Subject: Driverless pallet trucks for a car-parts warehouse

Hello,

We integrate warehouse automation and need a driverless low-lift pallet truck. The first site is a car-parts warehouse where drivers now spend their shifts on long, repetitive runs. Across this and later sites we expect 60 trucks a year.

Each truck carries 2,000 kg, centred 600 mm from the fork heel, at 5 km/h. It enters EPAL pallets (1,200 x 800 x 144 mm) from the 800 mm end. Their two openings are 100 mm high and 227.5 mm wide, on either side of a 145 mm middle block. Lift them at least 90 mm clear of the floor. The dock has a short 8% ramp, which it must climb laden.

Running driverless, it may be at most 2,200 mm long, 1,100 mm wide and 1,650 mm high, and must turn within a 2,050 mm radius. The goods lift leaves 850 kg for the truck with its battery.

The site has coded markers under the ceiling and labels along one side of the aisles. The truck must use both, stop within 15 mm, and take its orders over the site's 2.4 and 5 GHz wireless network. ISO 3691-4 applies, as people work in the same aisles. A driver must be able to take over at any time, on foot or riding; allow for a 1,200 N rider.

It works indoors on dry, smooth concrete at 5 to 40 °C. It should run five hours between charges, moving half of that time. The site's chargers are for 24 V lead-acid batteries and have 350 A two-pole plugs; staff may plug them in by hand.

As a truck builder you have cutting, forming, machining, welding and coating in house. You also have suppliers for castings, forgings, extrusions, mouldings, composites, printed parts, hydraulics and electronics.

Regards

**Design reasoning**

**What the pallet and the load fix**

1. **Load cases.** I take 700 kg for the truck, so 2,700 kg laden. With the forks lowered, the load wheels stand 950 mm ahead of the heel and the drive wheel 495 mm behind it. The load wheels therefore take 2,000 × 1,095 / 1,445 = 1,516 kg of the payload. Four cases size the parts: the start of a lift, the ramp, a 400 N pull by hand, and the 1,200 N rider.

2. **Wheels under the load.** A counterbalanced truck would keep the forks free of wheels. Pivoting at the heel, its 850 kg would have to sit 2,000 × 600 / 850 = 1,412 mm behind it, and the length limit leaves 1,050 mm. So the forks carry rollers that swing down as they rise.

3. **Forks.** They are 170 mm wide and 540 mm overall. That leaves 27.5 mm beside the middle block and 30 mm outside. Beside the pin heads, a 15 mm stopping error leaves 11 mm for skew; how straight the truck enters is to be tested. Lowered, they are 85 mm high in the 100 mm opening. Each is a folded 4 mm S355 channel with two 12 mm stiffeners.

**Raising heel and tips together**

4. **Two frames.** The load frame holds forks and battery; the base frame holds drive and controls. A crank and an upper link, both 175 mm between pins, join them as a parallelogram. They swing 20° each way for the 120 mm lift.

5. **Lift force.** The ram stands between the frames and moves as far as the forks. It lifts the payload and about 420 kg of frame, battery and linkage: 2,420 × 9.81 = 23.7 kN. A 50 mm bore needs 121 bar for that, before friction; the relief valve opens at 160 bar, or 31.4 kN. At 5 l/min the lift takes 2.8 s. An electric ball screw could do it too, but would need a holding brake and an overload clutch. The hydraulic pack does both with valves.

6. **Push rods.** Each roller carries about 4.3 kN, or 4.5 kN with the forks raised, against its 600 kg rating. At the start of a lift, each rod needs 8.6 kN × 145 / 32 mm = 39 kN. Its bar is 20 mm thick and at least 45 mm wide. Even at that width throughout, it would buckle only at π² × 210,000 × 30,000 / 933² = 71 kN. It widens to 90 mm at the eye to bear behind both bushes. It also lies up to 7 mm off the line between its pins: with that bending, about 170 MPa. The welds' fatigue is to be worked out.

7. **Pivots.** Pins are 42CrMo4, mostly in lined steel bushes. Those at the wheel brackets, in the fork and in the rod's eye, have greased bushes and nipples. Each crank plate has 4 mm of play on each side, and shims chosen at assembly reduce it to 0.5 mm. Welded frames scatter too much for a direct fit.

**Grip and steering on one wheel**

8. **One steered drive wheel.** Two fixed driven wheels would have an axle parallel to the load rollers' and 1,445 mm from it. With no common turning centre, the rollers would be dragged sideways. A single wheel steering ±90° turns the truck about its load wheels, with 1,825 mm to the farthest corner, on a scanner's roof.

9. **Traction.** The motor's 7.6 N m through 24:1 gives about 170 N m at the wheel after losses, with 400 N m at peak. Rolling laden takes 61 N m at 2% resistance. The ramp takes 2.1 kN plus 0.5 kN of rolling: 2.6 kN × 0.115 m = 300 N m, for a short time only.

10. **Tyre load.** The drive slides on two 30 mm posts under two 161 N/mm springs, preloaded by 12 mm. With its own weight it presses about 4.8 kN empty and 6.8 kN laden. Sprung castors on both sides keep the truck upright.

11. **Steering.** 26 N m through 90:18 teeth leaves about 120 N m after losses. Turning at rest, laden, should take about 90 N m. The crossed-roller bearing has a static rating of 76.8 kN.

**People on and around it**

12. **Driver.** The tiller steers through a two-channel sensor, so no shaft has to pass the motor. A gas spring returns it upright, and the truck brakes near both ends of its tilt. Platform and side guards fold away, because the open platform would make the truck about 2,315 mm long.

13. **Safety.** Scanners at the drive end's corners see over the bumper. Fork-tip sensors watch the other end, where speed is held to 0.3 m/s. A safety relay reads wheel speed and steering angle, selects the scanner fields and can drop the main contactor.

14. **Finding its place.** An enclosure on two posts carries an upward camera, computer and radio. A reader looks out sideways at the labels.

**Energy and moving leads**

15. **Battery.** 24 V × 210 Ah × 0.8 = 4.0 kWh, or 800 W for five hours. Moving laden half the time takes about 530 N × 1.39 m/s / 0.7 / 2 = 525 W; I allow 170 W for electronics and 55 W for lifts. About three quarters of the battery's 210 kg rests on the drive end and helps grip.

16. **Leads.** Power leads hang in a loop between the frames. The DN6 hose keeps a 75 mm bend radius. Leads in the posts end in four M12 plugs, so the enclosure comes off without rewiring.

**Making 60 a year**

- Frames and levers: laser-cut S235 and S355, folded where needed and welded; the 40 mm crank plates are flame-cut. Pivot bores are finished after welding, so they line up.
- Pins, ram and cylinder parts: turned; the ram, the barrel's bore and many of the pins are also ground.
- Drive and top covers: vacuum-formed 3 mm ABS, which needs draft, and trimming after forming.
- Nose, tiller shells and grips: sintered PA12, with bosses and guides built in and no tooling.
- Guard arms and bumper: bent tube. Guard pads: moulded foam.
- Bought: motors, gearbox, wheels, battery, hydraulic pack, gas springs, controls and sensors.

**Assembly and service**

1. Weld and coat the frames; press in the bushes.
2. Fit suspension, castors and control plate. Fit the steering motor from the front, raise the gearbox from below, then add the traction motor from the front.
3. Build rollers, brackets, rods and crank into the load frame.
4. Pin the lift cylinder and the upper link to the base frame, then join the frames; shim the crank.
5. Fit battery, lid, guard shaft, top cover and tiller, then the hydraulic pack from the front.
6. Add posts and enclosure; wire up.
7. Fit drive cover, nose, guards, platform and bumper; calibrate.

To lift the battery out, the lid and the shelf with the enclosure come off first. One shim comes out at each castor for each 3 mm of drive-tyre wear.

**Check against the brief**

- Payload 2,000 kg: sized for; fork stress is still to be worked out, then a proof load tested.
- Speed 5 km/h: geared for, 115 rpm on a 230 mm wheel; whether the motor reaches the 2,770 rpm this needs, laden, is to be checked on its curve.
- Pallet fit: met, 15 mm above and at least 26 mm beside each fork, over the heads of the bracket pins.
- Lift 90 mm clear: 101 mm unladen, as the limit switch stops the pump 4 mm early. Under load the suspension takes 6 mm at the drive wheel, so about 4 mm at the heel, and 6 mm of tyre wear takes as much again. That leaves 93 mm; fork bending is to be calculated and tested.
- Length: met, 1,981 of 2,200 mm, and about 11 mm more in mid-lift.
- Width: met, 968 of 1,100 mm over bumper and reader arm.
- Height: met, 1,487 of 1,650 mm at the top of the tiller.
- Turning radius: met, 1,825 of 2,050 mm.
- Mass 850 kg: likely met. The sums use 700 kg, but I estimate the parts at nearer 760 kg, so the first truck is to be weighed.
- Ramp: peak torque is enough, but how long the motor can hold 300 N m at the wheel without overheating must be worked out. The tyre needs a friction of about 0.4; to be tested.
- Five hours: met on paper only by a new, warm battery, 750 of 800 W. Cold or aged, it can lose a fifth, which leaves 640 W: too little if every run is laden. That takes larger cells and a larger compartment, as the tray fills this one; their weight must fit within the 850 kg.
- Five hours in use, 5 to 40 °C, 15 mm stopping, markers, labels and wireless: to be tested.
- ISO 3691-4: not yet met at the fork end, where even at 0.3 m/s a laden truck can crush someone whom the two tip sensors miss; the rest is to be tested. Before any truck runs driverless among people, a safety-rated detector must cover the full width of truck and load there, and still let the forks into a pallet. The model still lacks this detector.
- Takeover and rider: provided for; to be tested.
- Charger plug: 350 A and two-pole, as asked; the buyer has yet to confirm the make and voltage key of the site's plugs. The lid opens only 35° with the forks raised, so they are lowered first.

design.py (build123d, millimetres) builds the pieces and their assembly, and ends with product, the parts list, where each made piece names the folder of its shop programs. Part 1 of 6:

FILE: design.py
"""Autonomous low-lift pallet truck for 2,000 kg, with its forks raised, its platform folded and its guard arms down."""

import functools
import math

from build123d import *


CUT = Mode.SUBTRACT
SIDES = (1, -1)  # right (+x), left
X, Y, Z = (1, 0, 0), (0, 1, 0), (0, 0, 1)
NX, NY, NZ = (-1, 0, 0), (0, -1, 0), (0, 0, -1)


def polar(centre, radius, degrees):
    return (centre[0] + radius * math.cos(math.radians(degrees)), centre[1] + radius * math.sin(math.radians(degrees)))


def circle_of(diameter, count, first=0, centre=(0, 0)):
    return [polar(centre, diameter / 2, first + 360 * k / count) for k in range(count)]


def grid(xs, ys):
    return [(x, y) for x in xs for y in ys]


# y = 0 is the fork heel; the drive end lies toward -y. Pairs are (y, z) unless they say otherwise.
# Base frame
HALF = 365  # half the body's width
SIDE_T = 6
INNER = HALF - SIDE_T
FRONT, SEAM, REAR = -690, -530, -305
WALL_T = 10
WALL = REAR - WALL_T  # the rear wall's face in the drive compartment
BOTTOM, SKIRT_TOP, SIDE_TOP = 45, 300, 920
SKIRT_R = 100
RAKE = 12.6  # the side plates' front edge leans back by this
LOUVRES = [(-408, 328 + 24 * k) for k in range(4)]
PLATE = 12  # towers, cheeks, arms and lugs
TOWER_X = 74
SHELF_X = 195
HEAD_Z, HEAD_T = 887, 10  # top of the plate that carries the tiller
EAR_Y, EAR_T = -603, 8
COVER_SCREW = (168, 830)  # x, z
TAB_Z, TAB_SCREW, TAB_T = 459, 24, 6
TOP_SCREW = (170, -396)  # x, y
HOSE_HOLE, LEAD_HOLE = (95, 557), (-140, 655)  # x, z
HOSE_BEND = 75  # the least radius of an EN 857 2SC hose, DN6
KIT_HOLE, KIT_HOLE_Z = 17, 745
HORN, HORN_STRAP = (140, 800), 55  # x, z
SKIRT_HOLE, SCANNER_HOLE_ANGLE, SCANNER_HOLE_Z = 14, -35, 235  # the scanners' leads go in at the skirt's round corners
SHELF_HOLE, TOWER_HOLE = (310, -495), (-385, 810)  # for leads

# Sprung castors, drawn on their stops under the empty truck
CASTOR = (250, -570)  # x, y
CASTOR_H, CASTOR_D, CASTOR_TRAIL, CASTOR_TOP = 175, 125, 32, (135, 110)
CASTOR_HOLES = grid((-52.5, 52.5), (-40, 40))
CASTOR_AXLE, CASTOR_PIVOT, CASTOR_SWING = (CASTOR_TRAIL, CASTOR_D / 2 - CASTOR_H), (-42, -102.5), 15.5  # from the middle of the top plate; the wheel rises 20
CASTOR_SPRING, CASTOR_SPRING_D, CASTOR_SPRING_L = (-83, -52), 36, 45
CASTOR_SHIM, CASTOR_SHIMS = 3, 2  # one comes out for each 3 mm that the drive tyre wears
CASTOR_Z = CASTOR_H + CASTOR_SHIMS * CASTOR_SHIM

# Drive unit, about the steering axis
STEER_Y = -495
WHEEL_D, WHEEL_W = 230, 75
WHEEL_SCREWS = circle_of(80, 5, 90)
LAY_X = 75
RING_Z, RING_T, RING_BORE, RING_RECESS = 276, 20, 150, 4
SLEW_Z, SLEW_BORE, SLEW_D, SLEW_T = RING_Z + RING_T - RING_RECESS, 90, 210, 25  # crossed roller bearing 90 x 210 x 25
SLEW_OUTER, SLEW_INNER = circle_of(187, 12), circle_of(112, 12)
SHIM_T, SHIM_BORE, SHIM_SPIGOT, MOTOR_PILOT, PILOT_PLAY = 7, 52, 6, 88, 0.04
CARRIER_Z, CARRIER_T = SLEW_Z + SLEW_T + SHIM_T, 15
CARRIER_TOP = CARRIER_Z + CARRIER_T
MODULE, RING_TEETH, PINION_TEETH, BACKLASH = 3, 90, 18, 0.15
PINION_X, PINION_T, PINION_BORE = -MODULE * (RING_TEETH + PINION_TEETH) / 2, 24, 16
PINION_Z = RING_Z - 2
KEY_W, KEY_TO = 5, 10.3  # DIN 6885 keyway for a 16 shaft
BEARING_SEAT = 46.98  # 47 N7, for 6005 and 6204
MOTOR_H, PHASE_STUDS = 250, (-28, 0, 28)
MOTOR_TOP = CARRIER_TOP + MOTOR_H
MOTOR_SCREWS, STEER_SCREWS = circle_of(184, 4, 45), circle_of(96, 4, 45)
BRAKE_H, BRAKE_SCREWS, ENCODER_SCREWS = 48.4, circle_of(112, 3, 90), circle_of(70, 2)
TRACK_R, TRACK_W, TRACK_DEPTH, TRACK_FROM = 117, 16, 6, -90  # a half circle in the ring gear, which begins under the centre switch
STEER_LOCK, LOCK_PIN, LOCK_PIN_L = 92, 12, 50  # a pin in that track ends the lock, 2 degrees beyond the controller's limit
TRACK_HALF = STEER_LOCK + math.degrees(LOCK_PIN / 2 / TRACK_R)
CENTRE_SWITCH, LOCK_PIN_AT, LOCK_SEAT = polar((0, 0), TRACK_R, TRACK_FROM), polar((0, 0), TRACK_R, TRACK_FROM + TRACK_HALF), LOCK_PIN - 0.02
ANGLE_ENCODER_TURN, ANGLE_ENCODER_PILOT, ANGLE_ENCODER_FLANGE, ANGLE_ENCODER_EARS = -32, 62, 6, 88  # its measuring pinion goes in through the pilot bore
ANGLE_ENCODER = polar((0, 0), -PINION_X, ANGLE_ENCODER_TURN)
POSTS = grid((245, -245), (0,))
DROOP, BUMP = 10, 15  # the rated load takes 6 of the bump
GUIDE_D, GUIDE_PLAY, GUIDE_TUBE, GUIDE_WALL, BUSH_SEAT, BUSH_L, BUSH_DEPTH = 30, 0.1, 48, 8, 34, 40, 43
POST_THREAD, POST_COLLAR, POST_STUD, POST_END, POST_FACE, POST_FACE_DEPTH = 20, 10, 38, 56, 52, 1
POST_Z = CASTOR_Z + PLATE - POST_FACE_DEPTH
SPRING_D, SPRING_WIRE, SPRING_COILS, SPRING_FITTED, SPRING_FREE = 76, 12, 5, 130, 142
CAP_Z = CARRIER_TOP + SPRING_FITTED
POST_TOP, GUIDE_Z = CAP_Z - POST_Z, POST_Z + POST_COLLAR + DROOP
GUIDE_L = CAP_Z - BUMP - GUIDE_Z

# Load frame, drawn lowered and placed raised
LIFT = 120
FORK_X, FORK_W, FORK_L, FORK_T = 185, 170, 1150, 4  # 540 over the forks, for an EPAL pallet
FORK_TOP, FORK_LOW, FORK_R = 85, 30, 8
STIFFENER_X, STIFFENER_END = FORK_W / 2 - FORK_T - PLATE / 2, -78
TIP_Y, TIP_HALF, TIP_NOSE, TIP_R, TIP_H, TIP_WELD = 1055, 69, 40, 25, 32, 1.8
EYE_SENSOR, EYE_SENSOR_Z = 18, FORK_TOP - FORK_T - TIP_H / 2  # M18 x 1, in both tips and in the heel
HEEL_T, HEEL_TOP = 8, 835
HOUSING_FRONT, HOUSING_TOP, HOUSING_KNEE = -282, 870, -110
BULKHEAD_Y, BULKHEAD_T = -234, 10
FLOOR_Z, FLOOR_T = 205, 8
RIB_Z = FLOOR_Z - 42  # frame lugs and fork stiffeners run on under the floor to the bulkhead
DUCT, DUCT_D, DUCT_X = (-52, 180), 20, 328  # the sensors' leads pass through them, and through the bulkhead
LID_T, LID_FALL, LID_SLOPE_L, LID_KNEE = 3, 16, 100, (HOUSING_KNEE, HOUSING_TOP)
LID_PIVOT, LID_HINGE_X, LID_SCREWS = (-38, 827), 338, (800, 814)
LID_ANCHOR_Y = BULKHEAD_Y + BULKHEAD_T - HEEL_T  # a third bracket, turned round on the bulkhead, carries the lid's gas spring
LID_STRUT_FOOT, LID_STRUT_EYE = (LID_ANCHOR_Y - LID_PIVOT[0], LID_PIVOT[1]), polar(LID_PIVOT, 32, 158)
LID_SWITCH, LID_SWITCH_Z = (326, -256), 854  # x, y
LID_VENTS, LID_VENT, LID_VENT_PITCH, LID_GRIP = 36, (60, 10), 18, (250, -254)  # the hand slot as x, y
RATING_PLATE, RATING_SIZE, RATING_T, RATING_STUD = (-105, 699), (120, 108), 1.5, 3
RATING_STUDS = grid((-52, 52), (-46, 46))
BATTERY = (714, 212, 576)
BATTERY_Y, BATTERY_TOP = -116, FLOOR_Z + FLOOR_T + BATTERY[2]
CLAMP_X, CLAMP_Z, POLE_Y = 130, 846, 55
WALL_HOLE, BULKHEAD_RIB_Z, BULKHEAD_RIB_W = 44, 724, 45
AIR_NOTCH, AIR_NOTCH_Z = (155, 315), 800  # from x, to x; air and the battery's leads pass the bulkhead here
CONNECTOR, CONNECTOR_SIZE, CONNECTOR_LAP, CONNECTOR_POLE = (-26, 828), (108, 70, 33), 32, 17  # x, z on the bulkhead; one half of a 350 A flat connector
CONNECTOR_SCREWS = grid((-42, -70), (0,))
MAIN_FUSE, MAIN_FUSE_SIZE = (-215, 768), (26, 84, 16)  # x, z on the bulkhead
MAIN_FUSE_SCREWS = circle_of(MAIN_FUSE_SIZE[0] + 14, 2, 90, MAIN_FUSE)
POWER_LEAD, LEAD_GLAND, LEAD_GLANDS = 13, 25, grid((-290, -333), (-256,))  # 50 mm2 in M25 x 1.5 glands; x, y in the rib

# Lift linkage
LINK = 175  # crank and upper link, between their pins
SWING = math.degrees(math.asin(LIFT / 2 / LINK))
CRANK_BASE, LINK_BASE = (-265, 168), (-424, 700)
CRANK_FRAME, LINK_FRAME = polar(CRANK_BASE, LINK, -SWING), polar(LINK_BASE, LINK, -SWING)  # on the lowered load frame
LINK_HALF, LIFT_SWITCH_R, LIFT_SWITCH_EARLY = 22, 95, 1.4  # the link's edges reach the two switches 4 mm before the ends of the lift
LIFT_SWITCHES = [polar(LINK_BASE, LIFT_SWITCH_R, way * (SWING + math.degrees(math.asin(LINK_HALF / LIFT_SWITCH_R)) - LIFT_SWITCH_EARLY)) for way in (1, -1)]
CRANK_T, CRANK_ARM, CRANK_ARM_ANGLE = 40, 56, 238.4
LUG_T, SLEEVE_L, CRANK_PIN, CROSS_TUBE_D, CROSS_TUBE_WALL = 15, 15, 30, 60, 6
CRANK_GAP, CRANK_SHIM, CRANK_NOTCH = 4, 3.5, 64  # the gap on each side takes up the scatter of plate and weldments; its shims are picked at assembly to leave 0.5
BASE_LUG_X = CRANK_T / 2 + CRANK_GAP + LUG_T / 2
FRAME_LUG_X = BASE_LUG_X + SLEEVE_L
BRACKET_PIVOT, BRACKET_L, BRACKET_ARM, BRACKET_ARM_ANGLE = (805, 33), 145, 36, 115
ROLLER_D, ROLLER_W, TANDEM, TANDEM_T = 80, 80, 104, 10
BRACKET_ANGLE = math.degrees(math.asin((ROLLER_D / 2 - BRACKET_PIVOT[1] - LIFT) / BRACKET_L))
HUB_L = 110
ARM_X = (HUB_L + PLATE) / 2
TANDEM_X = HUB_L / 2 - 1 - TANDEM_T / 2
PIN, PIN_PLAY, CROSS_PIN = 20, 0.05, 5
BRACKET_PIN, BRACKET_SEAT, BRACKET_HUB_D, BRACKET_HUB_WALL, BRACKET_PIN_FLAT = 25, 28, 36, 5, 13
ROD_PIN, EYE_SEAT, EYE_D, EYE_WALL, EYE_L = 22, 25, 32, 4.5, HUB_L - 2
GREASED_BUSH_L, NIPPLE = 25, 6  # two bushes in each bracket and each rod's eye, with grease between them
ROD_W, ROD_H, ROD_SET, ROD_START = 45, 20, 7, 95
ROD_TAIL, ROD_HEAD_W = 70, 90  # the push bar is straight between its cheeks, then widens to bear behind both of the eye's bushes
CLEVIS_X = (ROD_W + PLATE) / 2
END_FLOAT = 1  # between a pin's head and its clip, for the scatter of welded lugs
BASE_GRIP, FRAME_GRIP, CLEVIS_GRIP, BRACKET_GRIP = (over + END_FLOAT for over in (2 * BASE_LUG_X + LUG_T, 2 * FRAME_LUG_X + LUG_T, 2 * CLEVIS_X + PLATE, 2 * STIFFENER_X + PLATE))


def raised(point):
    return (point[0], point[1] + LIFT)


ROD_CRANK = polar(raised(CRANK_FRAME), CRANK_ARM, SWING + CRANK_ARM_ANGLE)
ROD_BRACKET = polar(raised(BRACKET_PIVOT), BRACKET_ARM, BRACKET_ANGLE + BRACKET_ARM_ANGLE)
TANDEM_PIVOT = polar(raised(BRACKET_PIVOT), BRACKET_L, BRACKET_ANGLE)
ROD_L = math.sqrt(math.dist(ROD_CRANK, ROD_BRACKET) ** 2 - ROD_SET**2)
ROD_ANGLE = math.degrees(math.atan2(ROD_BRACKET[1] - ROD_CRANK[1], ROD_BRACKET[0] - ROD_CRANK[0]) + math.atan2(ROD_SET, ROD_L))
BAR_L = round(ROD_L - ROD_START - EYE_D / 2)

# Lift cylinder, from its foot pin
CYLINDER_FOOT, CYLINDER_SHUT = ((REAR + BULKHEAD_Y) / 2, 230), 300
CYLINDER_TOP = (CYLINDER_FOOT[0], CYLINDER_FOOT[1] + CYLINDER_SHUT)
BORE, BARREL_D, RAM_D, CLEVIS_PIN = 50, 60, 40, 25
BARREL_Z, BARREL_L, PISTON_Z, PISTON_L, PISTON_SEAT = 52, 208, 78, 30, 14.5  # the piston stops 26 short of the barrel's weld
PORT_X, PORT_Z, VENT_D = 28, 38, 2.5
FOOT_END, FOOT_FLAT, FOOT_W, SEAL_GROOVE = -22, 26, 44, (6.8, 14)
RAM_PIN = CYLINDER_SHUT - PISTON_Z - PISTON_L
GLAND_THREAD, GLAND_SCREWED, PORT_D = 54, 22, 13.157  # M54 x 1.5; G1/4
GLAND_CREST, GLAND_RELIEF, SEAL_LEAD_IN, RAM_PLAY = 52.5, 51.6, 5, 0.08  # the seal's lip, 51.2 across, passes clear of the crests
CIRCLIPS = {25: (23.9, 1.2), 30: (28.6, 1.5)}  # DIN 471: groove, thickness
PACK, PACK_Z, PACK_HALF, PACK_BOLTS = (275, -378), 615, 57, grid((-36, 36), (51,))  # the power pack's axis as x, y; its bolts as x, z in the block
PACK_FLANGE = grid((-48, 48), (-48, 48))

# Covers
COVER_T = 3
COVER_TOP = (-610, 850)
FACET = 62  # the covers' side facets stand at this angle to the front
FACET_STEP = [(55, 0), (90, -5), (380, 0)]  # up the facet from its screw, and out of it
TRAY_Z = 899
STOP_BUTTON, GAUGE, START_BUTTON = (246, -446), (186, -503), (-258, -450)  # x, y
NOTCH_X, NOTCH_DEPTH, SCALLOP_D = 84, 40, 76  # openings for the towers
NOSE_TOP, NOSE_HALF, NOSE_SCREW_Y, TOWER_TOP = 944, 120, -612, 916

# Tiller
TILT, TILLER_LEAN, TILT_RANGE = (-398, 1025), 5, 73
HOUSING_Z, HOUSING_L = HEAD_Z - 8, 63
SPINDLE_END, SPINDLE_FLAT, SPINDLE_FLAT_L = -HOUSING_L - 28, 11, 25  # the flat drives the angle sensor
SWIVEL, SWIVEL_STEP, SWIVEL_PIN = 90, 8, (0, STEER_Y + 32)  # its stop pin as x, y
HOUSING_SCREWS, SENSOR_SCREWS = circle_of(82, 4, 45), circle_of(84, 2, 90)
YOKE_Z, YOKE_T, CHEEK_T = 947, 8, 10
FRICTION_D, FRICTION_BORE, FRICTION_T, FRICTION_HUB, FRICTION_L = 47, 31.4, 2, 39, 4.5  # a bronze ring under the yoke keeps the tiller where it is left
WAVE_DS, WAVE_T, WAVES, WAVE_FITTED = (39.5, 46.5), 0.6, 4, YOKE_Z - FRICTION_T - HOUSING_Z - HOUSING_L  # its wave washer stands on the upper bearing's outer ring
TILLER_W, TILLER_D, TILLER_WALL, TILLER_FROM, TILLER_TO = 60, 50, 3, 55, 235
TILLER_CHEEK_X = (TILLER_W + CHEEK_T) / 2
YOKE_X = TILLER_CHEEK_X + CHEEK_T + 1
STOP_PIN, STOP_PIN_L, TILT_STOP_R, TILT_STOP_ANGLE = 12, 20, 24, -45
STOP_SEAT = STOP_PIN - 0.02  # reamed under size for the dowel
DRIVING_TILT, TILT_SWITCH_ANGLE = (10, 63), -86  # outside this range the tiller brakes the truck
TILT_SWITCH, SWITCH_REACH = polar(TILT, 44, TILT_SWITCH_ANGLE), 24
TILLER_STRUT_FOOT, TILLER_STRUT_TOP = (-417, 1007), (10, 160)  # the top lies in the arm
HEAD_SCREW_S = 205
PEDESTAL_SCREWS = [(-540, 972), (-428, 972)]
HEAD_ORIGIN, HEAD_LEAN = (-435, 1193), 17
HEAD_ROWS = [(5, 46, -14, 58, 14), (62, 78, -46, 76, 30), (120, 74, -46, 72, 28), (178, 60, -34, 60, 18), (192, 48, -32, 56, 10), (250, 48, -32, 50, 10)]  # height, half width, front, back, corner
THROTTLE_Z, GRIP_Z, BELLY_Z, BELLY_TRAVEL, BELLY_STEM_X = 220, 62, 250, 3, 32
KEY_Z = 104
HEAD_BOSSES = grid((47, -47), (94, 160))  # x, z
HEAD_SEAM_Z, HEAD_CHEEK = 198, [(-30, -2), (46, -2), (40, 27, 20), (-24, 24, 18)]  # a cheek stands up on each side of the belly button
GRIP_D, GRIP_END_X, GRIP_BAR_D, GRIP_BAR_L, GRIP_SCREW_X, GRIP_SCREW_Y = 32, 36, 16, 220, 54, 25  # a steel bar through the head carries both grips
ROCKERS = [(x, THROTTLE_Z) for x in (24, 0, -24)]  # x, z; lift, horn and lower
GRIP_DOWEL_R, GRIP_DOWEL_X, WING_SCREW_X, BELLY_TARGET = 10.5, (20, 100), 66, 13
BELLY_Y, BELLY_STEM, BELLY_GUIDE_Z, SWITCH_PLUNGER = 14, 12, 112, 5  # two square stems, guided at the top of the shell and in ribs 138 below it
BELLY_SCREW_Z = BELLY_GUIDE_Z - 4
BELLY_SWITCH_Z = BELLY_Z + BELLY_TARGET - SWITCH_PLUNGER - SWITCH_REACH  # its plunger touches the button, and snaps over after 1 of the 3 mm
BELLY_SWITCH_Y, BELLY_SPRING, THROTTLE_RANGE = 29, (14, 1.2, 27), 25  # the spring's diameter, wire and fitted length

# Guard arms
GUARD, GUARD_RANGE, GUARD_SHAFT = (-635, 886), 85, 30
GUARD_D, GUARD_WALL, GUARD_BEND = 35, 2.5, 65
GUARD_PATH = [(81, 0, 0), (298, 0, 0), (311, -83, -161), (327, -113, -545)]  # from the middle of the shaft
GUARD_PINS, LEVER_X, LEVER_PIN_X, GUARD_SHAFT_L, GUARD_SPIGOT = (134, 166), 62, 45, 370, 29.6
PAD_L, PAD_HOLE, PAD_W, PAD_BORE, PAD_SEAT, PAD_SCREWS = 368, 345, 60, GUARD_D - 0.8, 23, (60, 235)
LEVER_R, LEVER_ANGLE, GUARD_STOP_R, GUARD_STOP_ANGLE = 36, -20, 28, 0
GUARD_STRUT_FOOT, STRUT_BOSS_D, STRUT_BOSS_L = polar(GUARD, 188, -35), 20, 11
CATCH_R, CATCH_ANGLE, CATCH_RIM, CATCH_PIN, CATCH_TRAVEL, CATCH_THREAD = 44, -90, 47, 10, 8, 16  # index plunger in the left tower
CATCH, GUARD_FLAG = polar(GUARD, CATCH_R, CATCH_ANGLE), (55, -27)  # the flag's radius and angle
GUARD_SWITCH = polar(GUARD, *GUARD_FLAG)

# Platform, drawn folded
HINGE = (-718, 243)
PLATFORM_HALF, PLATFORM_FROM, PLATFORM_TO, PLATFORM_R = 250, 300, 690, 80
PAN_Y, DECK_Y, PAN_T, PAN_R, DECK_T, MAT_T = -790, -733, 2, 20, 3, 5
PLATFORM_NOTCH = (202, 325)  # x, z
RIB_T, RIB_XS = 10, (172, 25, -25, -172)
HINGE_CHEEK_X = 184
DECK_SCREWS = grid((RIB_XS[0], RIB_XS[3]), (370, 600))  # x, z
KEEPER_SCREWS = [(-776, 228), (-776, 196)]
RIDER_MAT, RIDER_MAT_Z = (440, 200), 485  # a switch mat, let into the rubber mat, feels the rider
RIDER_LEAD, RIDER_HOLE = (140, 405), (60, 264)  # x, z of its lead in the deck and in the skirt
FOLD_SWITCH = (RIB_XS[1], 286)  # x, z in the skirt, behind a rib's heel
BUFFER_X, BUFFER_TOP, BUFFER_TILT, BUFFER_CAP, BUFFER_STACK, SEAT_T = 80, (-762, 174), 25, 8, 34, 15
SEAT = polar(BUFFER_TOP, -BUFFER_CAP - BUFFER_STACK, 90 + BUFFER_TILT)
STRIKER_D, BUFFER_STEM = 25, 25
STRIKER_DOWN = polar(BUFFER_TOP, STRIKER_D / 2, 90 + BUFFER_TILT)
STRIKER = (HINGE[0] + STRIKER_DOWN[1] - HINGE[1], HINGE[1] - STRIKER_DOWN[0] + HINGE[0])
PLATFORM_STRUT_FOOT, PLATFORM_STRUT_TOP = (-764, 186), (-748, 560)
STRUT_LUG_X, STRUT_LUG_T, PLATFORM_SHOULDER = 9, 10, 12

# The platform's gas spring, as sold
PLATFORM_SPRING_L = 385  # length extended, between the eyes' middles
PLATFORM_SPRING_STROKE = 150  # stroke
PLATFORM_SPRING_ROD = 8  # rod diameter
PLATFORM_SPRING_TUBE = 18  # tube diameter
PLATFORM_SPRING_BODY = 192  # tube length
PLATFORM_SPRING_PIN = 8.1  # hole in the eye
PLATFORM_SPRING_EYE = 16  # eye's outer diameter
PLATFORM_SPRING_T = 10  # eye's thickness
PLATFORM_SPRING_END = 20  # eye's middle to its shoulder

# Bumper and corner scanners
BUMPER_X, BUMPER_FRONT, BUMPER_END, BUMPER_Z, BUMPER_R, BUMPER_D, BUMPER_WALL = 446, -815, -150, 70, 80, 32, 2
APRON_Z, APRON_T = 80, 4
BUMPER_TABS, BUMPER_SCREWS = (-560, -345), (102, 126)
SCANNER = (385, -764)  # x, y
SCANNER_SCREWS = circle_of(40, 2)
ROOF = (300, -762)  # x, y of its leg
ROOF_H, ROOF_T, ROOF_SCREWS = 101, 5, [(-19, -12), (-19, 12)]

# Kit frame and enclosure
POST, POST_WALL, POST_Y, POST_FOOT, RAIL_H, RAIL_END = 25, 2, -371, 430, 40, -200
POST_X = HALF + POST / 2
POST_SCREWS = (470, 595, 805)
KIT_Z, KIT_T, TUBE_PLUG_T = 1160, 4, 3
SHELF_SCREWS = (-340, -242)  # y on each rail; the shelf comes off with the enclosure when the battery is lifted out
BOX_HALF, BOX_Y, BOX_D, BOX_H, BOX_T = 358, -130, 230, 168, 2
BOX_Z = KIT_Z + KIT_T
MOUNT_T, WINDOW_T = 6, 3
BOX_SCREWS = grid((-318, 318), (-100, 100))  # x, y from the enclosure's middle, as all below
BOX_LID_SCREWS = grid((-341, 341), (-90, 90))
BEACON, CAMERA, CAMERA_SIZE = (296, -22), (0, 30), (44, 44, 105)
HOOD_H, HOOD_HALF, HOOD_SCREWS, CAMERA_LEAD_Y = 44, 54, [(-8, 35), (-8, 23)], -618
HOOD_FRONT = -30
BEACON_SCREWS = circle_of(70, 2, 90)
LAMPS, RESET_BUTTON, ANTENNAS = [(-28, 108), (38, 108)], (5, 76), [(-40, 145), (50, 145)]  # y, z on the right end
READER_INLET = (-96, 144)
BOX_SOCKETS, SOCKET_THREAD, SOCKET_DEPTH, PLUG_OUT, PLUG_LEG = [(-80, 34), (-80, 62)], 16, 10, 24, 30  # y, z on each end; the leads from the posts end in M12 plugs
BOARD_AT, BOARD, BOARD_T, STANDOFF_L = (190, 35), (130, 90), 1.6, 10
BOARD_HOLES = grid((-60, 60), (-40, 40))
BOARD_PLUGS = {"converter": (-40, -36), "supply": (14, -36), "reader": (52, 0), "beacon": (40, 36), "lamps": (14, 36), "computer": (-40, 36)}
KIT_UNITS = {"computer": ((-190, 10), (190, 130, 60)), "radio": ((-15, -70), (80, 56, 28)), "converter": ((115, -65), (90, 60, 32))}  # place and size
READER, READER_TILT, READER_ARM_T = (468, -200), 10, 6  # x, y
READER_SCREWS = [(376, -190), (376, -176)]  # x, y

# Control plate on the rear wall: place (x, z), size and number of studs of each unit
PANEL_T, SOCKET_IN = 8, 12
PANEL_Y = WALL - PANEL_T
PANEL_SCREWS = grid((-340, -104), (482, 778))
CONTROLS = {"traction": ((-268, 585), (130, 170, 55), 6), "steering": ((-140, 560), (60, 120, 40), 4), "contactor": ((-305, 722), (50, 70, 60), 2), "key relay": ((-160, 740), (28, 40, 30), 2)}
FUSE_BLOCK, FUSE_BLOCK_SIZE = (-170, 832), (36, 120, 30)  # on the rear wall, above the plate
FUSE_SCREWS = circle_of(FUSE_BLOCK_SIZE[0] + 14, 2, 90, FUSE_BLOCK)
RELAY, RELAY_SIZE = (130, 428), (90, 130, 50)  # x, z of the safety relay on the rear wall
RELAY_SCREWS = circle_of(RELAY_SIZE[0] + 14, 2, 0, RELAY)


def rounded_path(points, closed=False):
    """Lines through (point, radius) pairs, with an arc of that radius in each corner."""
    spots, stops = [Vector(p) for p, _ in points], []
    for k, (spot, (_, radius)) in enumerate(zip(spots, points)):
        if not radius:
            stops.append((spot, None, spot))
            continue
        back, on = (spots[k - 1] - spot).normalized(), (spots[(k + 1) % len(spots)] - spot).normalized()
        half = math.radians(back.get_angle(on)) / 2
        reach = radius / math.tan(half)
        stops.append((spot + back * reach, spot + (back + on).normalized() * (radius / math.sin(half) - radius), spot + on * reach))
    edges = []
    for k, (start, middle, end) in enumerate(stops):
        if middle is not None:
            edges.append(Edge.make_three_point_arc(start, middle, end))
        following = stops[(k + 1) % len(stops)][0]
        if (closed or k < len(stops) - 1) and (following - end).length > 1e-6:
            edges.append(Edge.make_line(end, following))
    return Wire(edges)


def facing_up(wire):
    face = Face(wire)
    return face if face.normal_at().Z > 0 else -face


def outline(*corners):
    """A face from corners (x, y) or (x, y, radius)."""
    return facing_up(rounded_path([(c[:2], c[2] if len(c) > 2 else 0) for c in corners], closed=True))


def both_halves(*corners):
    """The corners of a right half, followed by their mirror images."""
    return [*corners, *((-c[0], *c[1:]) for c in reversed(corners) if c[0])]


def rectangle(x0, x1, y0, y1, radius=0):
    return outline((x0, y0, radius), (x1, y0, radius), (x1, y1, radius), (x0, y1, radius))


def lever(*bosses):
    """A face wrapped anticlockwise round bosses (x, y, radius); a negative radius is a hollow."""
    runs = []
    for a, b in zip(bosses, bosses[1:] + bosses[:1]):
        out = math.degrees(math.atan2(b[1] - a[1], b[0] - a[0]) - math.acos((a[2] - b[2]) / math.dist(a[:2], b[:2])))
        runs.append((polar(a, a[2], out), polar(b, b[2], out), out))
    edges = []
    for boss, before, run in zip(bosses, runs[-1:] + runs[:-1], runs):
        turn = (run[2] - before[2]) % 360 - (360 if boss[2] < 0 else 0)
        edges += [Edge.make_three_point_arc(before[1], polar(boss, boss[2], before[2] + turn / 2), run[0]), Edge.make_line(run[0], run[1])]
    return facing_up(Wire(edges))


def shifted(corners, by, closed=True):
    """Corners moved to the left of their run, with their radii made to suit."""
    out = []
    for k, corner in enumerate(corners):
        here = Vector(corner[:2])
        a, b = (here - Vector(corners[k - 1][:2])).normalized(), (Vector(corners[(k + 1) % len(corners)][:2]) - here).normalized()
        if not closed:
            a, b = (b if k == 0 else a), (a if k == len(corners) - 1 else b)
        spot = here + Vector(-a.Y - b.Y, a.X + b.X) * (by / (1 + a.dot(b)))
        out.append((spot.X, spot.Y, max(corner[2] - math.copysign(1, a.cross(b).Z) * by, 1) if len(corner) > 2 and corner[2] else 0))
    return out


def strip(thickness, *corners):
    """The section of a bent sheet: one face runs through the corners, and the metal lies to its left."""
    return outline(*corners, *reversed(shifted(corners, thickness, closed=False)))


def holes(diameter, *centres):
    """Round holes in the sketch that is being built."""
    with Locations(*centres):
        Circle(diameter / 2, mode=CUT)


def rod(diameter, start, end, mode=Mode.ADD):
    """A round boss or hole between two points, in the part that is being built."""
    run = Vector(end) - Vector(start)
    add(Solid.make_cylinder(diameter / 2, run.length, Plane(start, z_dir=run)), mode=mode)


def disc(diameter, z0, z1, mode=Mode.ADD, centres=((0, 0),)):
    add([Solid.make_cylinder(diameter / 2, z1 - z0, Plane((x, y, z0))) for x, y in centres], mode=mode)


def block(x0, x1, y0, y1, z0, z1, radius=0, mode=Mode.ADD):
    extrude(Plane.XY.offset(z0) * rectangle(x0, x1, y0, y1, radius), z1 - z0, dir=Z, mode=mode)


def spun(*corners, mode=Mode.ADD):
    """Revolves a profile of (radius, z) about z, in the part that is being built."""
    revolve(Plane.XZ * outline(*corners), Axis.Z, mode=mode)


def hexagon(across_flats, z0, z1, mode=Mode.ADD):
    extrude(Plane.XY.offset(z0) * outline(*circle_of(across_flats / math.cos(math.pi / 6), 6)), z1 - z0, dir=Z, mode=mode)


def at(point, way=Z):
    """A place whose z axis points that way."""
    way = Vector(way)
    return Plane(point, x_dir=Y if abs(way.X) > 0.999 else Vector(X) - way * way.X / way.length**2, z_dir=way).location


def across(x, point, angle=0):
    """A place on a transverse pin at (y, z), turned about it."""
    return Location((x, *point), (angle, 0, 0))


def aimed(x, foot, top):
    """A place at one pin, with z toward another."""
    return across(x, foot, math.degrees(math.atan2(top[1] - foot[1], top[0] - foot[0])) - 90)


def side_edge(z):
    """y of the side plates' front edge at that height."""
    return FRONT + SKIRT_R + (z - SKIRT_TOP) * math.tan(math.radians(RAKE))


def facet_plane(side, inset=0):
    """The covers' slanted side face; its x runs up the side plate's edge on the right, and down it on the left."""
    up = Vector(0, *polar((0, 0), 1, 90 - RAKE))
    out = up.cross(Vector(*polar((0, 0), 1, FACET))).normalized() * -1
    return Plane((side * HALF, side_edge(TAB_Z) - 1, TAB_Z), x_dir=up * side, z_dir=(side * out.X, out.Y, out.Z)).offset(-inset)


SEAM_PLANE = Plane(across(0, COVER_TOP, -RAKE))  # between the drive cover and the top cover
TILLER_AT, HEAD_AT = across(0, TILT, TILLER_LEAN), across(0, HEAD_ORIGIN, HEAD_LEAN)
LID_SLOPE = Plane(across(0, LID_KNEE, -LID_FALL))
LID_REST = Vector(-HEEL_T, HEEL_TOP) - Vector(LID_PIVOT)  # the open lid leans on this edge of the heel plate, past its balance
LID_OPEN = 90 - LID_FALL + math.degrees(math.acos(-LID_SLOPE.to_local_coords(Vector(0, *LID_PIVOT)).Z / LID_REST.length) - math.atan2(LID_REST.Y, LID_REST.X))


# ---------------------------------------------------------------- covers


@functools.cache
def drive_cover_body(inset=0):
    """The crowned front of the drive compartment, with its stepped side facets and screw pockets, before trimming."""
    with BuildPart() as body:
        with BuildSketch(Plane.YZ):
            with BuildLine():
                crown = ThreePointArc((FRONT + 2 + inset, 260), (-670 + inset, 580), (COVER_TOP[0] + 12 + inset, 890))
                Polyline(crown @ 1, (-400, 890), (-400, 260), crown @ 0)
            make_face()
        extrude(amount=HALF + 150, both=True)
        for side in SIDES:
            split(bisect_by=facet_plane(side, inset), keep=Keep.BOTTOM)
        fillet(body.edges().filter_by(GeomType.ELLIPSE), 60 - inset)
        for side in SIDES:
            step = [(side * up, out) for up, out in (*FACET_STEP, (FACET_STEP[1][0], 20))]
            extrude(facet_plane(side, inset) * (Plane.XZ * outline(*step)), 200, both=True, mode=CUT)
            x, z = side * COVER_SCREW[0], COVER_SCREW[1]
            floor, grow = EAR_Y - COVER_T + inset, 0.5 * inset
            loft([Plane.XZ.offset(depth - floor) * rectangle(x - half - grow, x + half + grow, z - half - grow, z + 100, half - 6 + grow) for depth, half in ((0, 14), (24, 32))], mode=CUT)
    return body.part


def drive_cover_hem():
    """The corners of the drive cover's lower edge, just over the skirt."""
    return [Vector(x, y, SKIRT_TOP + 2) for x, y in both_halves((HALF, -591), (353, -613), (331, -657), (311, -680), (280, -690))]


def make_drive_cover():
    face_on = Plane(SEAM_PLANE.origin, X, -SEAM_PLANE.y_dir)
    with BuildPart() as cover:
        add(drive_cover_body())
        add(drive_cover_body(COVER_T), mode=CUT)
        with BuildSketch(face_on):
            add(outline(*(tuple(face_on.to_local_coords(spot))[:2] for spot in drive_cover_hem()), (-HALF, -2), (HALF, -2)))
            add(rectangle(-NOTCH_X, NOTCH_X, -NOTCH_DEPTH, 20, 8), mode=CUT)  # for the towers
        extrude(amount=HALF, both=True, mode=Mode.INTERSECT)
        split(bisect_by=Plane((0, side_edge(TAB_Z) - 2, TAB_Z), z_dir=face_on.z_dir), keep=Keep.TOP)
        for side in SIDES:
            rod(6.6, (side * COVER_SCREW[0], FRONT, COVER_SCREW[1]), (side * COVER_SCREW[0], SEAM, COVER_SCREW[1]), CUT)
            rod(6.6, *((tab_place(side) * Pos(0, TAB_SCREW, z)).position for z in (-5, 10)), CUT)
    return cover.part


def tab_place(side):
    """On the inside of the drive cover's facet, where it reaches the side plate's edge."""
    plane = facet_plane(side, COVER_T)
    spot = Vector(side * HALF, side_edge(TAB_Z), TAB_Z)
    return Plane(spot - Vector(X) * ((spot - plane.origin).dot(plane.z_dir) / plane.z_dir.X), plane.x_dir, plane.z_dir).location


@functools.cache
def top_cover_body(inset=0, trays=True):
    """The top cover before trimming: it steps up toward the rear and has a tray on each side of the tiller."""
    plan = both_halves((287, COVER_TOP[0] - 1, 60), (INNER - 1, -477, 40), (INNER - 1, -230))
    with BuildPart() as body:
        loft([Plane.XY.offset(COVER_TOP[1] + up) * Pos(0, up * 0.26) * outline(*shifted(plan, inset + 3 + up * 0.05)) for up in (-110, 110)])
        with BuildSketch(Plane.YZ):
            add(outline(*shifted([(-700, 700), (-150, 700), (-150, 936), (-505, 928, 40), (-545, 906, 40), (-700, 900)], inset)))
        extrude(amount=HALF + 20, both=True, mode=Mode.INTERSECT)
        fillet([e for e in body.edges() if e.bounding_box().min.Z > 890 and e.bounding_box().min.Y < -300 and (abs(e.center().X) > 1 or e.center().Y < -580)], 9 - inset)
        for side in SIDES if trays else ():
            tray = [(146, -552, 12), (280, -552, 20), (302, -490, 30), (302, -372, 20), (146, -372, 12)]
            tray = [(side * x, y, r) for x, y, r in tray][::side]
            loft([Plane.XY.offset(TRAY_Z - inset + up) * outline(*shifted(tray, -0.7 * inset - 0.36 * up)) for up in (0, 60)], mode=CUT)
            walls = [f for f in body.faces() if abs(f.bounding_box().min.Z - TRAY_Z + inset) < 0.01 and f.bounding_box().size.Z > 1 and f.center().X * side > 0]
            fillet([e for f in walls for e in f.edges() if e.bounding_box().min.Z > TRAY_Z + 1], 4.5 - inset)
            fillet([e for e in body.edges() if abs(e.center().Z - TRAY_Z + inset) < 0.01 and e.bounding_box().size.Z < 0.01 and e.center().X * side > 0], 4 + inset)
            add(Solid.make_cone(10 + 0.7 * inset, 14 + 0.7 * inset, 11, Plane((side * TOP_SCREW[0], TOP_SCREW[1], HEAD_Z + COVER_T - inset))), mode=CUT)  # screw pocket
    return body.part


def make_top_cover():
    with BuildPart() as cover:
        add(top_cover_body())
        add(top_cover_body(COVER_T), mode=CUT)
        split(bisect_by=SEAM_PLANE, keep=Keep.TOP)
        split(bisect_by=Plane((0, WALL - 1, 932), z_dir=SEAM_PLANE.y_dir), keep=Keep.BOTTOM)
        for ends in top_cover_scallops():
            rod(SCALLOP_D, *ends, CUT)
        for diameter, centre in top_cover_holes():
            disc(diameter, HEAD_Z - 5, NOSE_TOP, CUT, [centre])
    return cover.part


def top_cover_scallops():
    return [(Vector(side * 70, -650, 890), Vector(side * 70, -530, 846)) for side in SIDES]


def top_cover_holes():
    return [(68, (0, STEER_Y)), (53, GAUGE), (22.5, STOP_BUTTON), (22.5, START_BUTTON), *((6.6, (side * TOP_SCREW[0], TOP_SCREW[1])) for side in SIDES)]


@functools.cache
def nose_body(inset=0):
    """The housing of the guard arms' shaft: creased down its middle, with a chin that narrows."""
    rows = [(0, -694, 748, 0), (76, -686, 762, 0), (110, -682, 800, 0), (NOSE_HALF - inset, -681, 812, 8 - inset)]  # x, front, chin, edge break
    sections = []
    for x, front, chin, edge in [(-r[0], *r[1:]) for r in rows[:0:-1]] + rows:
        profile = [(front, NOSE_TOP, 48), (front, 846, 40), (-612, chin), (-410, chin), (-410, NOSE_TOP, 12)]
        sections.append(Plane.YZ.offset(x) * outline(*shifted(profile, inset + edge)))
    with BuildPart() as body:
        loft(sections, ruled=True)
    return body.part


def make_nose():
    screws = [(side * TOWER_X, NOSE_SCREW_Y) for side in SIDES]
    with BuildPart() as nose:
        add(nose_body())
        add(nose_body(COVER_T), mode=CUT)
        with BuildSketch(Plane.YZ):  # its edge follows the drive cover and the top cover
            add(outline((-642, 735), (-628.5, 790), (-611.5, 850), (-596, 905), (-545.3, 907, 39), (-505.3, 929, 41), (-400, 931.5), (-400, 735)))
        extrude(amount=HALF, both=True, mode=CUT)
        with BuildSketch(Plane.YZ):  # the guard arms come out here
            add(outline((GUARD[0] - 20, GUARD[1] - 20, 20), (-590, GUARD[1] - 20), (-590, GUARD[1] + 20), (GUARD[0] - 20, GUARD[1] + 20, 20)))
        extrude(amount=HALF, both=True, mode=CUT)
        extrude(Plane.YZ * rectangle(CATCH[0] - 9, CATCH[0] + 50, CATCH[1] - 9, CATCH[1] + 9, 8), HALF, dir=NX, mode=CUT)  # for the catch's knob
        block(-41, 41, STEER_Y - 41, REAR, HEAD_Z, NOSE_TOP + 1, 40, CUT)
        disc(13, TOWER_TOP, NOSE_TOP - 1, centres=screws)
        disc(6.6, TOWER_TOP, NOSE_TOP + 1, CUT, screws)
        disc(10, TOWER_TOP, NOSE_TOP + 1, CUT, [(0, CAMERA_LEAD_Y)])  # the front camera's lead
    return nose.part


@functools.cache
def pedestal_body(inset=0):
    profile = [(-584, YOKE_Z - 20), (-372, YOKE_Z - 20), (-354, 1066, 38), (-425, 1066, 40), (-584, 992, 10)]
    crest = [(-566, YOKE_Z - 20), (-384, YOKE_Z - 20), (-374, 1046, 22), (-412, 1046, 24), (-566, 980, 6)]
    with BuildPart() as body:
        loft([Plane.YZ.offset(x) * outline(*shifted(corners, inset)) for x, corners in ((0.2 - inset, profile), (60 - inset / 2, profile), (74 - inset, crest))], ruled=True)
        block(-10, YOKE_X - CHEEK_T / 2 + inset, FRONT, REAR, 998 - inset, 1100, mode=CUT)  # the arm swings down into this valley
    return body.part


def make_pedestal_cover_right():
    cheek = YOKE_X + CHEEK_T / 2
    with BuildPart() as cover:
        add(pedestal_body())
        add(pedestal_body(2.5), mode=CUT)
        split(bisect_by=Plane.XY.offset(YOKE_Z), keep=Keep.TOP)
        block(-10, cheek - CHEEK_T + 3, -470, REAR, YOKE_Z + 14, 1100, mode=CUT)
        add(Solid.make_cone(19, 16, 3, Plane((73, *TILT), z_dir=X)))  # boss over the tilt pin
        for y, z in PEDESTAL_SCREWS:
            rod(15, (cheek, y, z), (72, y, z))
            rod(5.5, (0, y, z), (80, y, z), CUT)
            rod(10.5, (cheek + 4, y, z), (80, y, z), CUT)
    return cover.part


def make_pedestal_cover_left():
    with BuildPart() as cover:
        mirror(make_pedestal_cover_right(), Plane.YZ)
    return cover.part


# ---------------------------------------------------------------- tiller head; z runs up it, and the shells part at y = 0


@functools.cache
def head_body(inset=0):
    ends = {HEAD_ROWS[0][0]: inset, HEAD_ROWS[-1][0]: -inset}
    with BuildPart() as body:
        loft([Plane.XY.offset(z + ends.get(z, 0)) * rectangle(inset - half, half - inset, front + inset, back - inset, corner - inset) for z, half, front, back, corner in HEAD_ROWS], ruled=True)
    return body.part


def grip_dowels():
    return circle_of(2 * GRIP_DOWEL_R, 2, 90, (0, THROTTLE_Z))


def belly_stem(side, play, z0, z1):
    """A stem of the belly button, or with play its way through the shell."""
    x, half = side * BELLY_STEM_X, BELLY_STEM / 2 + play
    block(x - half, x + half, BELLY_Y - half, BELLY_Y + half, z0, z1, 1.5)


@functools.cache
def head_shells():
    arm = Plane(HEAD_AT.inverse() * TILLER_AT)
    with BuildPart() as fittings:
        block(-35, 35, 0, 80, 0, 56)  # socket for the arm
        rod(18, *(arm.from_local_coords((x, 0, HEAD_SCREW_S)) for x in (-80, 80)))
        block(-50, 50, -18, 18, THROTTLE_Z - 18, THROTTLE_Z + 18)  # cradle for the throttle sensor
        for x, z in HEAD_BOSSES:
            rod(14, (x, -60, z), (x, 90, z))
        for side in SIDES:  # sockets for the grips
            rod(GRIP_D + 12, (side * (GRIP_END_X - 5), 0, GRIP_Z), (side * 90, 0, GRIP_Z))
            rod(23, (side * GRIP_SCREW_X, 0, GRIP_Z), (side * GRIP_SCREW_X, 90, GRIP_Z))
        disc(20, BELLY_SWITCH_Z, BELLY_Z, centres=[(0, BELLY_SWITCH_Y)])
        for side in SIDES:  # guides of the belly button
            for z0, z1 in ((THROTTLE_Z - 18, BELLY_Z), (BELLY_GUIDE_Z, BELLY_GUIDE_Z + 12)):
                block(*sorted((side * (BELLY_STEM_X - 11), side * 80)), 0, BELLY_Y + 11, z0, z1)
        add(head_body(1), mode=Mode.INTERSECT)
        block(-38, 38, 51.5, 56, THROTTLE_Z - 12, THROTTLE_Z + 12)  # flat for the rockers
    with BuildPart() as openings:
        extrude(arm * rectangle(-TILLER_W / 2 - 0.2, TILLER_W / 2 + 0.2, -TILLER_D / 2 - 0.2, TILLER_D / 2 + 0.2, 5), TILLER_TO + 15)
        block(-TILLER_W / 2 - 0.2, TILLER_W / 2 + 0.2, 0, 12, 0, 30)
        block(-18.1, 18.1, -15.1, 15.1, THROTTLE_Z - 15.1, THROTTLE_Z + 15.1)
        block(-8, 8, -8, 8, THROTTLE_Z - 20, THROTTLE_Z)
        rod(9, (-60, 0, THROTTLE_Z), (60, 0, THROTTLE_Z))
        rod(GRIP_BAR_D + 0.4, (-GRIP_END_X, 0, GRIP_Z), (GRIP_END_X, 0, GRIP_Z))
        rod(19.4, (0, -60, KEY_Z), (0, -30, KEY_Z))
        disc(11, BELLY_SWITCH_Z, BELLY_Z + 1, centres=[(0, BELLY_SWITCH_Y)])  # tapped M12 x 1
        disc(15, BELLY_Z - 1, BELLY_Z + 1, centres=[(0, BELLY_Y)])  # seat of the belly button's spring
        for side in SIDES:
            for _, z in grip_dowels():
                rod(6.1, *((side * x, 0, z) for x in GRIP_DOWEL_X))
            rod(GRIP_D + 0.1, (side * (GRIP_END_X - 0.2), 0, GRIP_Z), (side * 90, 0, GRIP_Z))
            rod(6.6, *((side * GRIP_SCREW_X, y, GRIP_Z) for y in (0, GRIP_SCREW_Y)))
            rod(13, *((side * GRIP_SCREW_X, y, GRIP_Z) for y in (GRIP_SCREW_Y, 90)))
            belly_stem(side, 0.25, BELLY_GUIDE_Z, BELLY_Z + 1)
            belly_stem(side, 1, THROTTLE_Z - 18, BELLY_Z - 12)
            rod(5.5, *(arm.from_local_coords((side * x, 0, HEAD_SCREW_S)) for x in (0, 80)))
            rod(11, *(arm.from_local_coords((side * x, 0, HEAD_SCREW_S)) for x in (36, 80)))
        for x, z in HEAD_BOSSES:
            rod(3.3, (x, -16, z), (x, 0, z))
            rod(4.6, (x, 0, z), (x, 8, z))
            rod(9, (x, 8, z), (x, 90, z))
        for x, z in ROCKERS:
            block(x - 9.6, x + 9.6, 40, 60, z - 6.45, z + 6.45)
        block(-36, 36, 40, 53.5, THROTTLE_Z - 8, THROTTLE_Z + 8)  # they clip into a wall of 2.5
    with BuildPart() as shells:
        add(head_body())
        add(head_body(COVER_T), mode=CUT)
        add(fittings.part)
        add(openings.part, mode=CUT)
    return shells.part

def make_head_front_shell():
    _, half, front, back, corner = HEAD_ROWS[-1]
    with BuildPart() as shell:
        add(head_shells())
        split(bisect_by=Plane.XZ, keep=Keep.TOP)
        with BuildSketch(Plane.XY.offset(HEAD_SEAM_Z)):  # the seam over the front panel
            add(rectangle(-half - 1, half + 1, front - 1, 1))
            add(rectangle(0.8 - half, half - 0.8, front + 0.8, back, corner - 0.8), mode=CUT)
        extrude(amount=1.5, mode=CUT)
    return shell.part


def make_head_rear_shell():
    with BuildPart() as shell:
        add(head_shells())
        split(bisect_by=Plane.XZ, keep=Keep.BOTTOM)
        for side in SIDES:
            extrude(Plane.YZ.offset(side * HEAD_ROWS[-1][1]) * Pos(0, BELLY_Z) * outline(*HEAD_CHEEK), COVER_T, dir=(-side, 0, 0))
        block(-60, 60, -60, 0, BELLY_Z - 5, BELLY_Z + 0.3, mode=CUT)  # the front shell slides in under the cheeks
    return shell.part


def make_grip():
    path = rounded_path([((88, 0, THROTTLE_Z), 0), ((102, 0, THROTTLE_Z), 30), ((224, 0, 168), 42), ((176, 0, 78), 36), ((104, 0, GRIP_Z), 60), ((GRIP_END_X, 0, GRIP_Z), 0)])
    with BuildPart() as grip:
        with BuildSketch(Plane(path @ 0, z_dir=X)):
            Circle(GRIP_D / 2)
        sweep(path=path)
        for _, z in grip_dowels():  # two dowels tie its upper end to the shells, through the wing
            rod(6.2, *((x, 0, z) for x in GRIP_DOWEL_X), CUT)
        rod(GRIP_BAR_D + 0.2, (0, 0, GRIP_Z), (GRIP_BAR_L / 2 + 1, 0, GRIP_Z), CUT)
        rod(6.4, *((GRIP_SCREW_X, y, GRIP_Z) for y in (-GRIP_D, GRIP_D)), CUT)
    return grip.part


def make_grip_bar():
    """Two screws draw it and the grips' legs into the sockets of the rear shell"""
    with BuildPart() as bar:
        spun(*pin_profile(GRIP_BAR_D, GRIP_BAR_L))
        for side in SIDES:
            rod(6, *((x, 0, side * GRIP_SCREW_X) for x in (-GRIP_BAR_D, GRIP_BAR_D)), CUT)
    return bar.part


def make_throttle_wing_right():
    with BuildPart() as wing:
        revolve(outline((49, 0), (49, 27.5, 2), (62, 30, 10), (87, 19, 2), (87, 0)), Axis.X)
        with BuildSketch(Plane.YZ.offset(54)):  # thumb paddle
            add(lever((6, 14, 10), (46, 17, 7)))
        extrude(amount=32)
        with BuildSketch(Plane.YZ.offset(86)):
            add(lever((22, 17, 6), (46, 17, 6.5)))
        extrude(amount=20)
        with BuildSketch(Plane.YZ):  # D bore, and slots for the grip's dowels
            Circle(4.15)
            add(rectangle(3.15, 5, -5, 5), mode=CUT)
            for middle in (90, 270):
                SlotArc(Edge.make_three_point_arc(*(polar((0, 0), GRIP_DOWEL_R, middle + k * (THROTTLE_RANGE + 2)) for k in (-1, 0, 1))), 7.6)
        extrude(amount=100, mode=CUT)
        rod(3.3, (WING_SCREW_X, 0, 0), (WING_SCREW_X, 40, 0), CUT)  # tapped M4
    return wing.part


def make_throttle_wing_left():
    with BuildPart() as wing:
        mirror(make_throttle_wing_right(), Plane.YZ)
    return wing.part


def make_belly_button():
    """Its origin lies on the top of the shells."""
    profile = [(-42, BELLY_TRAVEL), (58, BELLY_TRAVEL), (56, 46, 20), (-36, 42, 26)]
    with BuildPart() as button:
        extrude(Plane.YZ * outline(*profile), 48, both=True)
        fillet([e for e in button.edges() if abs(e.center().X) > 47 and e.center().Z > BELLY_TRAVEL + 1], 12)
        block(-42, 42, -32, 50, 0, 26, 8, CUT)
        for side in SIDES:
            cheek = [(y, z + BELLY_TRAVEL * (z > 0), r) for y, z, r in shifted(HEAD_CHEEK, -1)]
            extrude(Plane.YZ.offset(side * (HEAD_ROWS[-1][1] - COVER_T - 0.6)) * outline(*cheek), 2 * COVER_T, dir=(side, 0, 0), mode=CUT)
            belly_stem(side, 0, BELLY_SCREW_Z - BELLY_Z - 8, 27)
            rod(3.3, *((side * BELLY_STEM_X, y, BELLY_SCREW_Z - BELLY_Z) for y in (0, 30)), CUT)  # a screw's head under the rib keeps it in
        chamfer(button.edges().group_by(Axis.Z)[0], 1)
        disc(10, 12, 27, centres=[(0, BELLY_Y)])  # peg for the spring
        disc(11, BELLY_TARGET, 27, centres=[(0, BELLY_SWITCH_Y)])  # it presses the switch
    return button.part


def make_tiller_arm():
    with BuildPart() as arm:
        with BuildSketch(Plane.XY.offset(TILLER_FROM)):
            RectangleRounded(TILLER_W, TILLER_D, 2 * TILLER_WALL)
            RectangleRounded(TILLER_W - 2 * TILLER_WALL, TILLER_D - 2 * TILLER_WALL, TILLER_WALL, mode=CUT)
        extrude(amount=TILLER_TO - TILLER_FROM)
        rod(6, (-40, *TILLER_STRUT_TOP), (40, *TILLER_STRUT_TOP), CUT)
        rod(5.5, (-40, 0, HEAD_SCREW_S), (40, 0, HEAD_SCREW_S), CUT)
    return arm.part


# ---------------------------------------------------------------- guard arms


def guard_path(side):
    return [Vector(side * x, y, z) for x, y, z in GUARD_PATH]


def pad_place(side):
    """The pad's lower end, from the middle of the shaft: z runs up the tube, and x outward."""
    knee, end = guard_path(side)[2:]
    up = (knee - end).normalized()
    return Plane(end - up * (PAD_L - PAD_HOLE), x_dir=(Vector(X) - up * up.X) * side, z_dir=up).location


def make_guard_arm_right():
    points = guard_path(1)
    with BuildPart() as arm:
        with BuildSketch(Plane(points[0], z_dir=X)):
            Circle(GUARD_D / 2)
            Circle(GUARD_D / 2 - GUARD_WALL, mode=CUT)
        sweep(path=rounded_path(list(zip(points, (0, GUARD_BEND, GUARD_BEND, 0)))))
        disc(8, -20, 20, CUT, [(x, 0) for x in GUARD_PINS])
        for z in PAD_SCREWS:
            rod(5, *((pad_place(1) * Pos(x, 0, z)).position for x in (-20, 20)), CUT)  # tapped through both walls
    return arm.part


def make_guard_arm_left():
    with BuildPart() as arm:
        mirror(make_guard_arm_right(), Plane.YZ)
    return arm.part


@functools.cache
def guard_pad_body():
    rows = [(0, 14, 96), (4, 6, 96), (10, 2, 96), (20, 0, 96), (150, 0, 92), (PAD_L - 12, 0, 74), (PAD_L - 4, 2, 74), (PAD_L, 7, 74)]  # z, edge break, depth
    with BuildPart() as body:
        loft([Plane.XY.offset(z) * rectangle(edge - PAD_W / 2, PAD_W / 2 - edge, edge - depth / 2, depth / 2 - edge, PAD_W / 2 - edge) for z, edge, depth in rows], ruled=True)
    return body.part


def make_guard_pad():
    with BuildPart() as pad:
        add(guard_pad_body())
        disc(PAD_BORE, PAD_L - PAD_HOLE, PAD_L, CUT)
        for z in PAD_SCREWS:
            rod(5.5, (0, 0, z), (40, 0, z), CUT)
            rod(14, (PAD_SEAT, 0, z), (40, 0, z), CUT)
    return pad.part


# ---------------------------------------------------------------- platform


def platform_plan(inset=0):
    return outline(*shifted(both_halves((PLATFORM_HALF, PLATFORM_FROM, 30), (PLATFORM_HALF, PLATFORM_TO, PLATFORM_R)), inset))


@functools.cache
def pan_body(inset=0, beyond=0):
    with BuildPart() as body:
        extrude(Plane.XZ.offset(-PAN_Y - inset) * platform_plan(inset), DECK_Y - PAN_Y - inset + beyond, dir=Y)
        fillet(body.faces().sort_by(Axis.Y)[0].edges(), PAN_R - inset)
    return body.part


def platform_notch():
    return rectangle(-PLATFORM_NOTCH[0], PLATFORM_NOTCH[0], 0, PLATFORM_NOTCH[1], 3)


def make_platform_pan():
    with BuildPart() as pan:
        add(pan_body(0, -0.4))  # the deck lies on the ribs, clear of the rim
        add(pan_body(PAN_T, 1), mode=CUT)
        extrude(Plane.XZ * platform_notch(), 1 - PAN_Y, dir=NY, mode=CUT)
    return pan.part


def make_platform_deck():
    with BuildPart() as deck:
        with BuildSketch(Plane.XZ):
            add(platform_plan())
            add(platform_notch(), mode=CUT)
            holes(5.5, *DECK_SCREWS)
            holes(14, RIDER_LEAD)
        extrude(amount=-DECK_T)
    return deck.part


def make_platform_mat():
    with BuildPart() as mat:
        with BuildSketch(Plane.XZ):
            add(platform_plan(8))
            add(rectangle(-HALF, HALF, 0, PLATFORM_NOTCH[1] + 8), mode=CUT)
            holes(12, *DECK_SCREWS)
            with Locations((0, RIDER_MAT_Z)):
                RectangleRounded(RIDER_MAT[0] + 2, RIDER_MAT[1] + 2, 6, mode=CUT)
        extrude(amount=-MAT_T)
    return mat.part
